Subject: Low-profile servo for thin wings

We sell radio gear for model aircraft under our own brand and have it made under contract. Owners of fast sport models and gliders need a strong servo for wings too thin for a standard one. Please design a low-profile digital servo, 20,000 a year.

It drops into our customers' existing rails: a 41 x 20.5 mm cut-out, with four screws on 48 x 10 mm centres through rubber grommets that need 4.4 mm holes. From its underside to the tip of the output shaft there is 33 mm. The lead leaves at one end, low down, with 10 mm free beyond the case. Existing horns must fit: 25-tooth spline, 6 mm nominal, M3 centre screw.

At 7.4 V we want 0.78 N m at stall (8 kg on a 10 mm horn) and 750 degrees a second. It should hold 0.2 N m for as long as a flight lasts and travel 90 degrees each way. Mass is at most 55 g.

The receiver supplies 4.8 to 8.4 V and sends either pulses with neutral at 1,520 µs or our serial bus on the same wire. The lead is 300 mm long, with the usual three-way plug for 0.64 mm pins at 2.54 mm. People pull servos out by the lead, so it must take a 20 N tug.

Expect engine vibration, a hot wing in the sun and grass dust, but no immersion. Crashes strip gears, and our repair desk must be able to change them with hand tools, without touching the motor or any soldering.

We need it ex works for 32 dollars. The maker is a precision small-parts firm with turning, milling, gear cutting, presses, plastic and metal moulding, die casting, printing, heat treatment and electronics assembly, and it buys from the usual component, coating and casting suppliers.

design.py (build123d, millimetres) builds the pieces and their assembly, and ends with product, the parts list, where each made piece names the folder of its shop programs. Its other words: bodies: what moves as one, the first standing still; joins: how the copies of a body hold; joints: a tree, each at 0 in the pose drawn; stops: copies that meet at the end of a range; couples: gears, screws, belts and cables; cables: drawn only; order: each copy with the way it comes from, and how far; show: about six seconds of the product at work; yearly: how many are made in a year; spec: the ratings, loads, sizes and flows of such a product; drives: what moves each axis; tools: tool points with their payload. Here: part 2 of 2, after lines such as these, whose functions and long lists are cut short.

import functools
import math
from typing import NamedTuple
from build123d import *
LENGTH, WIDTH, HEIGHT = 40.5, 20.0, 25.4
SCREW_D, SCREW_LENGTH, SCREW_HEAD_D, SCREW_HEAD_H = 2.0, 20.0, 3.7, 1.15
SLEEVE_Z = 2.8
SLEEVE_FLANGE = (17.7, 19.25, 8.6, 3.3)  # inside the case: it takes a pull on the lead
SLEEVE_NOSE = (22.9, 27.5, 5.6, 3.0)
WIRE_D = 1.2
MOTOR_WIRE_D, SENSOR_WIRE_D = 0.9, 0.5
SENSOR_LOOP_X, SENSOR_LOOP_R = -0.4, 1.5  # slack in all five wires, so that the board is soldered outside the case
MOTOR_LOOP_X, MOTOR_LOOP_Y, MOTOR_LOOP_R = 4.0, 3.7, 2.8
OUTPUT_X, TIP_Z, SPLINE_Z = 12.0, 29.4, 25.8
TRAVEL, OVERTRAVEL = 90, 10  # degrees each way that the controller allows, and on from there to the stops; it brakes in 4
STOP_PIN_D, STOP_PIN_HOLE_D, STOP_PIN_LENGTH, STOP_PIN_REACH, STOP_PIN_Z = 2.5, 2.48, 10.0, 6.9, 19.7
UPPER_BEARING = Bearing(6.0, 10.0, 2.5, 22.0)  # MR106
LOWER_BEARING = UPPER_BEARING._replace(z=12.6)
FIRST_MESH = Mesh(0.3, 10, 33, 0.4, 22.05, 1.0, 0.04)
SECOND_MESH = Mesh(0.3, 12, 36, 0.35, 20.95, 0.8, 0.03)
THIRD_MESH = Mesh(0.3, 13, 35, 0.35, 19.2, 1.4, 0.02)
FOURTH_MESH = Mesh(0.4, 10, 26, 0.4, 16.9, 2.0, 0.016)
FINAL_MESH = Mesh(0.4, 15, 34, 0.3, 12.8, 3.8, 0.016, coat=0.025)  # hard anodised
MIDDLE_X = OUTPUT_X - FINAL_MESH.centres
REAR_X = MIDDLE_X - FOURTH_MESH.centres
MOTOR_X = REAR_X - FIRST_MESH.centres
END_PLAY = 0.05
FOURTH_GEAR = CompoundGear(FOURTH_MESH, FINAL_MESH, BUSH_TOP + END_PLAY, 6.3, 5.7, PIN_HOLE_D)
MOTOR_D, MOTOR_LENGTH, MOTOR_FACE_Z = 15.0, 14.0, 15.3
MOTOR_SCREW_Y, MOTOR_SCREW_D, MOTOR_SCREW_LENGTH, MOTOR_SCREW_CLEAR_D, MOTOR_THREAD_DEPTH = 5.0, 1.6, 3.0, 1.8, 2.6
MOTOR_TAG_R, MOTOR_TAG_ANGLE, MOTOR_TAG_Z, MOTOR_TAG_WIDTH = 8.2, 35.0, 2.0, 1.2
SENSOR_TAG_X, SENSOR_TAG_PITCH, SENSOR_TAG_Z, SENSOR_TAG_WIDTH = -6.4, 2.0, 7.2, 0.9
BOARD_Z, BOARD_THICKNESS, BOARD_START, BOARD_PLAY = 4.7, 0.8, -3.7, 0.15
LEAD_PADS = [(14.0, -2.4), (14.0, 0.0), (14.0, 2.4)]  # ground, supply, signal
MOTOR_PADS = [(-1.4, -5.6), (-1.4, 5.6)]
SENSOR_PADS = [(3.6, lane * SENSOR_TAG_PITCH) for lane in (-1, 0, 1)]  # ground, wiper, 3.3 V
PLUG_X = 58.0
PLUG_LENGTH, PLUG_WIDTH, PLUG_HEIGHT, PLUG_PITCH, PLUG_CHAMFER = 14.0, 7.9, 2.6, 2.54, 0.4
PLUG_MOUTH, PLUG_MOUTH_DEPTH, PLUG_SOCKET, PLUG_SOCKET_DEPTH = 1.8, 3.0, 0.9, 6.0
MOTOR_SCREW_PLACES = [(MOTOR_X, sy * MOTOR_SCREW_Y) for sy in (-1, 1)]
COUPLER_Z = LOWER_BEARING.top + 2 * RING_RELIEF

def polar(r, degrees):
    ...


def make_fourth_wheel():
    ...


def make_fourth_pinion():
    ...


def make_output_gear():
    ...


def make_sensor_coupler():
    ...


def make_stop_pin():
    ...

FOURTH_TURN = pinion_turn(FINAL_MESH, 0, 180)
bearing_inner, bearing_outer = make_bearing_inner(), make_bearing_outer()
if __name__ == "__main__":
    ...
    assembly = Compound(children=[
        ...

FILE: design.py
        Location((MIDDLE_X, 0, FOURTH_MESH.z), (0, 0, FOURTH_TURN)) * make_fourth_wheel(),  # Fourth wheel-1
        Location((MIDDLE_X, 0, FOURTH_GEAR.bottom), (0, 0, FOURTH_TURN)) * make_fourth_pinion(),  # Fourth pinion-1
        Location((OUTPUT_X, 0, FINAL_MESH.z)) * make_output_gear(),  # Output gear-1
        Location((OUTPUT_X + STOP_PIN_REACH, 0, STOP_PIN_Z), (0, -90, 0)) * make_stop_pin(),  # Stop pin-1
        Location((OUTPUT_X, 0, COUPLER_Z)) * make_sensor_coupler(),  # Sensor coupler-1
        *[Location((OUTPUT_X, 0, bearing.z)) * bearing_inner for bearing in (LOWER_BEARING, UPPER_BEARING)],  # Bearing inner
        *[Location((OUTPUT_X, 0, bearing.z)) * bearing_outer for bearing in (LOWER_BEARING, UPPER_BEARING)],  # Bearing outer
    ])

UP, DOWN, OUT, IN = [0, 0, 1], [0, 0, -1], [1, 0, 0], [-1, 0, 0]
STALL_TORQUE, SPEED = 0.78, 750  # N m and degrees a second at 7.4 V: 7.8 mN m through 157 : 1 at 64%; 19,650 rpm against the train's drag
MOTOR = "coreless motor 15 x 14, shaft 1.5 with two flats, 7.4 V, 24000 rpm, stall 7.8 mN m at 2.7 A"
SENSOR = "servo potentiometer 11 mm, 5k linear, 220 deg, flatted shaft 2.5"
BEARING = "ball bearing MR106, 6 x 10 x 2.5"
CASE = {"material": "PBT-GF30", "finish": "#232326 plastic"}
PINION_STEEL = {"material": "case-hardening steel 16MnCr5", "finish": "steel"}
WHEEL_STEEL = {"material": "alloy steel 42CrMo4", "finish": "steel"}
PIN_STEEL = {"material": "bearing steel 100Cr6", "finish": "ground steel"}


def lead_wire(lane, colour, droop):
    """One core of the lead, from its pad under the board through the sleeve to the plug; lane is -1, 0 or 1."""
    x, y = LEAD_PADS[lane + 1]
    return {"d": WIRE_D, "finish": colour, "through": [
        ["case", [x, y, BOARD_Z], [1, 0, -1]],
        ["case", [SLEEVE_FLANGE[0], lane * WIRE_D, SLEEVE_Z], OUT],
        ["case", [SLEEVE_NOSE[1], lane * WIRE_D, SLEEVE_Z], OUT],
        ["case", [SLEEVE_NOSE[1] + 4, lane * WIRE_D, SLEEVE_Z - droop], [1, 0, -0.25]],
        ["case", [PLUG_X - PLUG_LENGTH, lane * WIRE_D, WIRE_D / 2 + 0.1], OUT],
        ["case", [PLUG_X + PLUG_MOUTH_DEPTH, lane * PLUG_PITCH, PLUG_HEIGHT / 2], OUT]]}


def motor_wire(side, colour):
    """From the motor's tag, round a flat loop under the board, and up into its pad."""
    x, y = polar(MOTOR_TAG_R, side * MOTOR_TAG_ANGLE)
    return {"d": MOTOR_WIRE_D, "finish": colour, "through": [
        ["case", [MOTOR_X + x, y, MOTOR_TAG_Z], [1, -side * 0.6, 0]],
        ["case", [MOTOR_LOOP_X, side * (MOTOR_LOOP_Y - MOTOR_LOOP_R), MOTOR_TAG_Z], OUT],
        ["case", [MOTOR_LOOP_X + MOTOR_LOOP_R, side * MOTOR_LOOP_Y, MOTOR_TAG_Z], [0, side, 0]],
        ["case", [MOTOR_LOOP_X, side * (MOTOR_LOOP_Y + MOTOR_LOOP_R), MOTOR_TAG_Z], IN],
        ["case", [*MOTOR_PADS[side > 0], BOARD_Z], [-0.5, 0, 1]]]}


def sensor_wire(lane, colour):
    """From the sensor's tag, round an upright loop over the board, to its pad."""
    x, y = SENSOR_PADS[lane + 1]
    z = BOARD_Z + BOARD_THICKNESS + SENSOR_WIRE_D / 2 + END_PLAY
    return {"d": SENSOR_WIRE_D, "finish": colour, "through": [
        ["case", [OUTPUT_X + SENSOR_TAG_X, y, SENSOR_TAG_Z], IN],
        ["case", [SENSOR_LOOP_X, y, z + 2 * SENSOR_LOOP_R], IN],
        ["case", [SENSOR_LOOP_X - SENSOR_LOOP_R, y, z + SENSOR_LOOP_R], DOWN],
        ["case", [SENSOR_LOOP_X, y, z], OUT],
        ["case", [x, y, z], OUT]]}


def pin_group(pin_name, bush_name):
    """A gear pin, pressed into its bush until both stand on the anvil."""
    return {"group": pin_name, "steps": [{"put": [f"{bush_name}-1"]}, {"put": [f"{pin_name}-1"], "from": UP, "travel": 6}]}


def compound_group(name):
    return {"group": f"{name} gear", "steps": [{"put": [f"{name} pinion-1"]}, {"put": [f"{name} wheel-1"], "from": UP, "travel": 5}]}


product = {
    "name": "Low-profile digital servo",
    "yearly": 20000,
    "pieces": {
        "Upper case": {"folder": "upper_case", **CASE},
        "Middle case": {"folder": "middle_case", **CASE},
        "Bottom cover": {"folder": "bottom_cover", **CASE},
        "Cable sleeve": {"folder": "cable_sleeve", "material": "TPE", "finish": "black rubber"},
        "Insulating pad": {"folder": "insulating_pad", "material": "PET", "finish": "white plastic"},
        "Control board": {"folder": "control_board", "material": "FR4", "finish": "green"},
        "Motor pinion": {"folder": "motor_pinion", "material": "brass C360", "finish": "brass"},
        "First wheel": {"folder": "first_wheel", "material": "brass C260", "finish": "brass"},
        "First pinion": {"folder": "first_pinion", **PINION_STEEL},
        "Second wheel": {"folder": "second_wheel", **WHEEL_STEEL},
        "Second pinion": {"folder": "second_pinion", **PINION_STEEL},
        "Third wheel": {"folder": "third_wheel", **WHEEL_STEEL},
        "Third pinion": {"folder": "third_pinion", **PINION_STEEL},
        "Fourth wheel": {"folder": "fourth_wheel", **WHEEL_STEEL},
        "Fourth pinion": {"folder": "fourth_pinion", **PINION_STEEL},
        "Output gear": {"folder": "output_gear", "material": "aluminium 7075-T6", "finish": "aluminium"},  # the spline stays bright; the final gear's teeth are hard anodised
        "Sensor coupler": {"folder": "sensor_coupler", "material": "acetal (POM)", "finish": "white plastic"},
        "Pin bush": {"folder": "pin_bush", "material": "brass C360", "finish": "brass"},
        "Rear bush": {"folder": "rear_bush", "material": "brass C360", "finish": "brass"},
        "Middle pin": {"folder": "middle_pin", **PIN_STEEL},
        "Rear pin": {"folder": "rear_pin", **PIN_STEEL},
        "Stop pin": {"bought": "hardened dowel pin 2.5 m6 x 10, steel, ISO 8734", "material": "hardened steel, 60 HRC", "finish": "ground steel", "grams": 0.38},
        "Motor": {"bought": MOTOR, "material": "steel, nickel plated", "finish": "nickel", "grams": 15.6,
                  "threads": [{"male": False, "d": MOTOR_SCREW_D, "pitch": 0.35, "from": [0, y, 0], "to": [0, y, -MOTOR_THREAD_DEPTH]} for _, y in MOTOR_SCREW_PLACES]},
        "Motor rotor": {"bought": MOTOR, "material": "stainless steel", "finish": "steel", "grams": 0.3},  # the shaft alone: its winding is weighed with the can
        "Potentiometer": {"bought": SENSOR, "material": "PBT", "finish": "dark blue plastic", "grams": 1.6},
        "Potentiometer shaft": {"bought": SENSOR, "material": "brass", "finish": "brass", "grams": 0.34},
        "Bearing inner": {"bought": BEARING, "material": "bearing steel", "finish": "ground steel", "grams": 0.2},
        "Bearing outer": {"bought": BEARING, "material": "bearing steel", "finish": "ground steel", "grams": 0.35},
        "Case screw": {"bought": "thread-forming screw for plastics 2 x 20, low pan head, cross recess", "material": "steel", "finish": "blackened steel", "grams": 0.5,
                       "threads": [{"male": True, "d": SCREW_D, "pitch": -0.8, "from": [0, 0, 0], "to": [0, 0, -SCREW_LENGTH]}]},
        "Motor screw": {"bought": "ISO7045 M1.6x3"},  # with a locking patch on the thread
        "Sensor screw": {"bought": "TAPPING 1.6x5"},
        "Plug": {"bought": "servo lead 3 x 22 AWG, 300 mm, with keyed J plug, 3 A", "material": "PA6", "finish": "black plastic", "grams": 1.0},
    },
    "bodies": {
        "case": ["Middle case-1"],
        "output": ["Output gear-1", "Stop pin-1", "Sensor coupler-1", "Potentiometer shaft-1", "Bearing inner-2", "Bearing outer-1"],
        "fourth gear": ["Fourth pinion-1", "Fourth wheel-1"],
        "third gear": ["Third pinion-1", "Third wheel-1"],
        "second gear": ["Second pinion-1", "Second wheel-1"],
        "first gear": ["First pinion-1", "First wheel-1"],
        "rotor": ["Motor rotor-1", "Motor pinion-1"],
    },
    "joins": [
        ["Pin bush-1", "Middle case-1", "press"],
        ["Rear bush-1", "Middle case-1", "press"],
        ["Middle pin-1", "Pin bush-1", "press"],
        ["Bearing outer-2", "Upper case-1", "press"],
        ["Insulating pad-1", "Bottom cover-1", "glue"],  # self-adhesive
        *[[f"{name} wheel-1", f"{name} pinion-1", "press"] for name in ("First", "Second", "Third", "Fourth")],
        ["Stop pin-1", "Output gear-1", "press"],
        ["Sensor coupler-1", "Output gear-1", "press"],
        ["Bearing outer-1", "Output gear-1", "press"],
    ],
    "joints": [
        {"name": "output", "type": "hinge", "on": "case", "moves": "output", "at": [OUTPUT_X, 0, UPPER_BEARING.z], "axis": UP, "range": [-TRAVEL, TRAVEL]},
        {"name": "fourth gear", "type": "hinge", "on": "case", "moves": "fourth gear", "at": [MIDDLE_X, 0, FOURTH_MESH.z], "axis": UP},
        {"name": "third gear", "type": "hinge", "on": "case", "moves": "third gear", "at": [REAR_X, 0, THIRD_MESH.z], "axis": UP},
        {"name": "second gear", "type": "hinge", "on": "case", "moves": "second gear", "at": [MIDDLE_X, 0, SECOND_MESH.z], "axis": UP},
        {"name": "first gear", "type": "hinge", "on": "case", "moves": "first gear", "at": [REAR_X, 0, FIRST_MESH.z], "axis": UP},
        {"name": "rotor", "type": "hinge", "on": "case", "moves": "rotor", "at": [MOTOR_X, 0, MOTOR_FACE_Z], "axis": UP},
    ],
    "stops": [{"joint": "output", "at": side * (TRAVEL + OVERTRAVEL), "between": ["Stop pin-1", "Upper case-1"]} for side in (-1, 1)],
    "couples": [
        {"follows": "fourth gear", "drive": "output", "ratio": -FINAL_MESH.ratio, "between": ["Fourth pinion-1", "Output gear-1"]},
        {"follows": "third gear", "drive": "fourth gear", "ratio": -FOURTH_MESH.ratio, "between": ["Third pinion-1", "Fourth wheel-1"]},
        {"follows": "second gear", "drive": "third gear", "ratio": -THIRD_MESH.ratio, "between": ["Second pinion-1", "Third wheel-1"]},
        {"follows": "first gear", "drive": "second gear", "ratio": -SECOND_MESH.ratio, "between": ["First pinion-1", "Second wheel-1"]},
        {"follows": "rotor", "drive": "first gear", "ratio": -FIRST_MESH.ratio, "between": ["Motor pinion-1", "First wheel-1"]},
    ],
    "drives": [{"joint": "output", "by": ["Motor-1", "Motor rotor-1"], "rated": STALL_TORQUE / 3, "peak": STALL_TORQUE, "speed": SPEED, "brake": False}],
    "tools": [{"on": "Output gear-1", "at": [OUTPUT_X + 10, 0, TIP_Z], "payload_kg": 8}],
    # Rails: VBAT, 4.8 to 8.4 V and 2.7 A at stall on 7.4 V, from the receiver by the red and black cores of the lead to J1;
    #        3.3 V, 10 mA, from the regulator U2, for the controller U1 and the potentiometer.
    # Motor: MOSFET bridge Q1 to Q4, by two wires from the pads M1.  Potentiometer: three wires from the pads RV1, its wiper to U1's converter.
    # Overload: U1 reads the motor's current on the shunt R8 and the can's heat on the thermistor RT1; it caps the current at 2.7 A, allows stall for half a second,
    #           then folds back to the lasting 0.9 A, and further while the can is over 70 C.
    # Command: pulses or serial bus on the white core, through R1 to U1.  There is no brake or stop button: the receiver sets the failsafe.
    "cables": [
        lead_wire(-1, "black plastic", 1.2), lead_wire(0, "red plastic", 0.3), lead_wire(1, "white plastic", 0.4),
        motor_wire(-1, "black plastic"), motor_wire(1, "red plastic"),
        sensor_wire(-1, "black plastic"), sensor_wire(0, "yellow plastic"), sensor_wire(1, "red plastic"),
    ],
    "order": [
        {"put": ["Middle case-1"]},
        pin_group("Middle pin", "Pin bush"), {"put": ["@Middle pin"], "from": UP, "travel": 8},
        {"put": ["Motor-1", "Motor rotor-1"], "from": DOWN, "travel": 22},
        {"put": ["Motor screw-1", "Motor screw-2"], "from": UP, "travel": 10},
        {"put": ["Rear bush-1"], "from": UP, "travel": 6},  # down to the motor's face
        {"put": ["Rear pin-1"], "from": UP, "travel": 6},  # shut in between that face and the roof
        {"put": ["Potentiometer-1", "Potentiometer shaft-1"], "from": DOWN, "travel": 16},
        {"put": ["Sensor screw-1", "Sensor screw-2"], "from": DOWN, "travel": 14},
        {"group": "output shaft", "steps": [
            {"put": ["Output gear-1"]},
            {"put": ["Stop pin-1"], "from": OUT, "travel": 12},
            {"put": ["Sensor coupler-1"], "from": DOWN, "travel": 7},
            {"put": ["Bearing inner-1", "Bearing outer-1"], "from": DOWN, "travel": 5}]},
        {"put": ["@output shaft"], "from": UP, "travel": 14},
        compound_group("Fourth"), {"put": ["@Fourth gear"], "from": UP, "travel": 20},
        compound_group("Third"), {"put": ["@Third gear"], "from": UP, "travel": 15},
        {"put": ["Motor pinion-1"], "from": UP, "travel": 10},  # slides down to the ends of the shaft's flats
        compound_group("Second"), {"put": ["@Second gear"], "from": UP, "travel": 12},
        compound_group("First"), {"put": ["@First gear"], "from": UP, "travel": 10},
        {"group": "top", "steps": [{"put": ["Upper case-1"]}, {"put": ["Bearing inner-2", "Bearing outer-2"], "from": DOWN, "travel": 15}]},
        {"put": ["@top"], "from": UP, "travel": 20},
        # the lead is first threaded through the sleeve and soldered, with the sensor's and motor's wires, to the board as it lies beside the case
        {"put": ["Control board-1"], "from": DOWN, "travel": 8},
        {"put": ["Cable sleeve-1"], "from": DOWN, "travel": 6},
        {"put": ["Plug-1"], "from": OUT, "travel": 10},
        {"group": "cover", "steps": [{"put": ["Bottom cover-1"]}, {"put": ["Insulating pad-1"], "from": UP, "travel": 6}]},
        {"put": ["@cover"], "from": DOWN, "travel": 8},
        {"put": [f"Case screw-{k}" for k in range(1, 5)], "from": DOWN, "travel": 23},
    ],
    "show": [
        {"move": {"output": 60}, "seconds": 1.0},
        {"move": {"output": -60}, "seconds": 1.5},
        {"move": {"output": TRAVEL}, "seconds": 1.2},
        {"move": {"output": -TRAVEL}, "seconds": 1.5},
        {"move": {"output": 0}, "seconds": 0.8},
    ],
    "spec": {
        "size": [None, WIDTH, TIP_Z],
        "grams": 46,
        "volts": 7.4,
        "watts": 20,
        "loads": [{"joint": "output", "newton_metres": STALL_TORQUE}],
    },
}
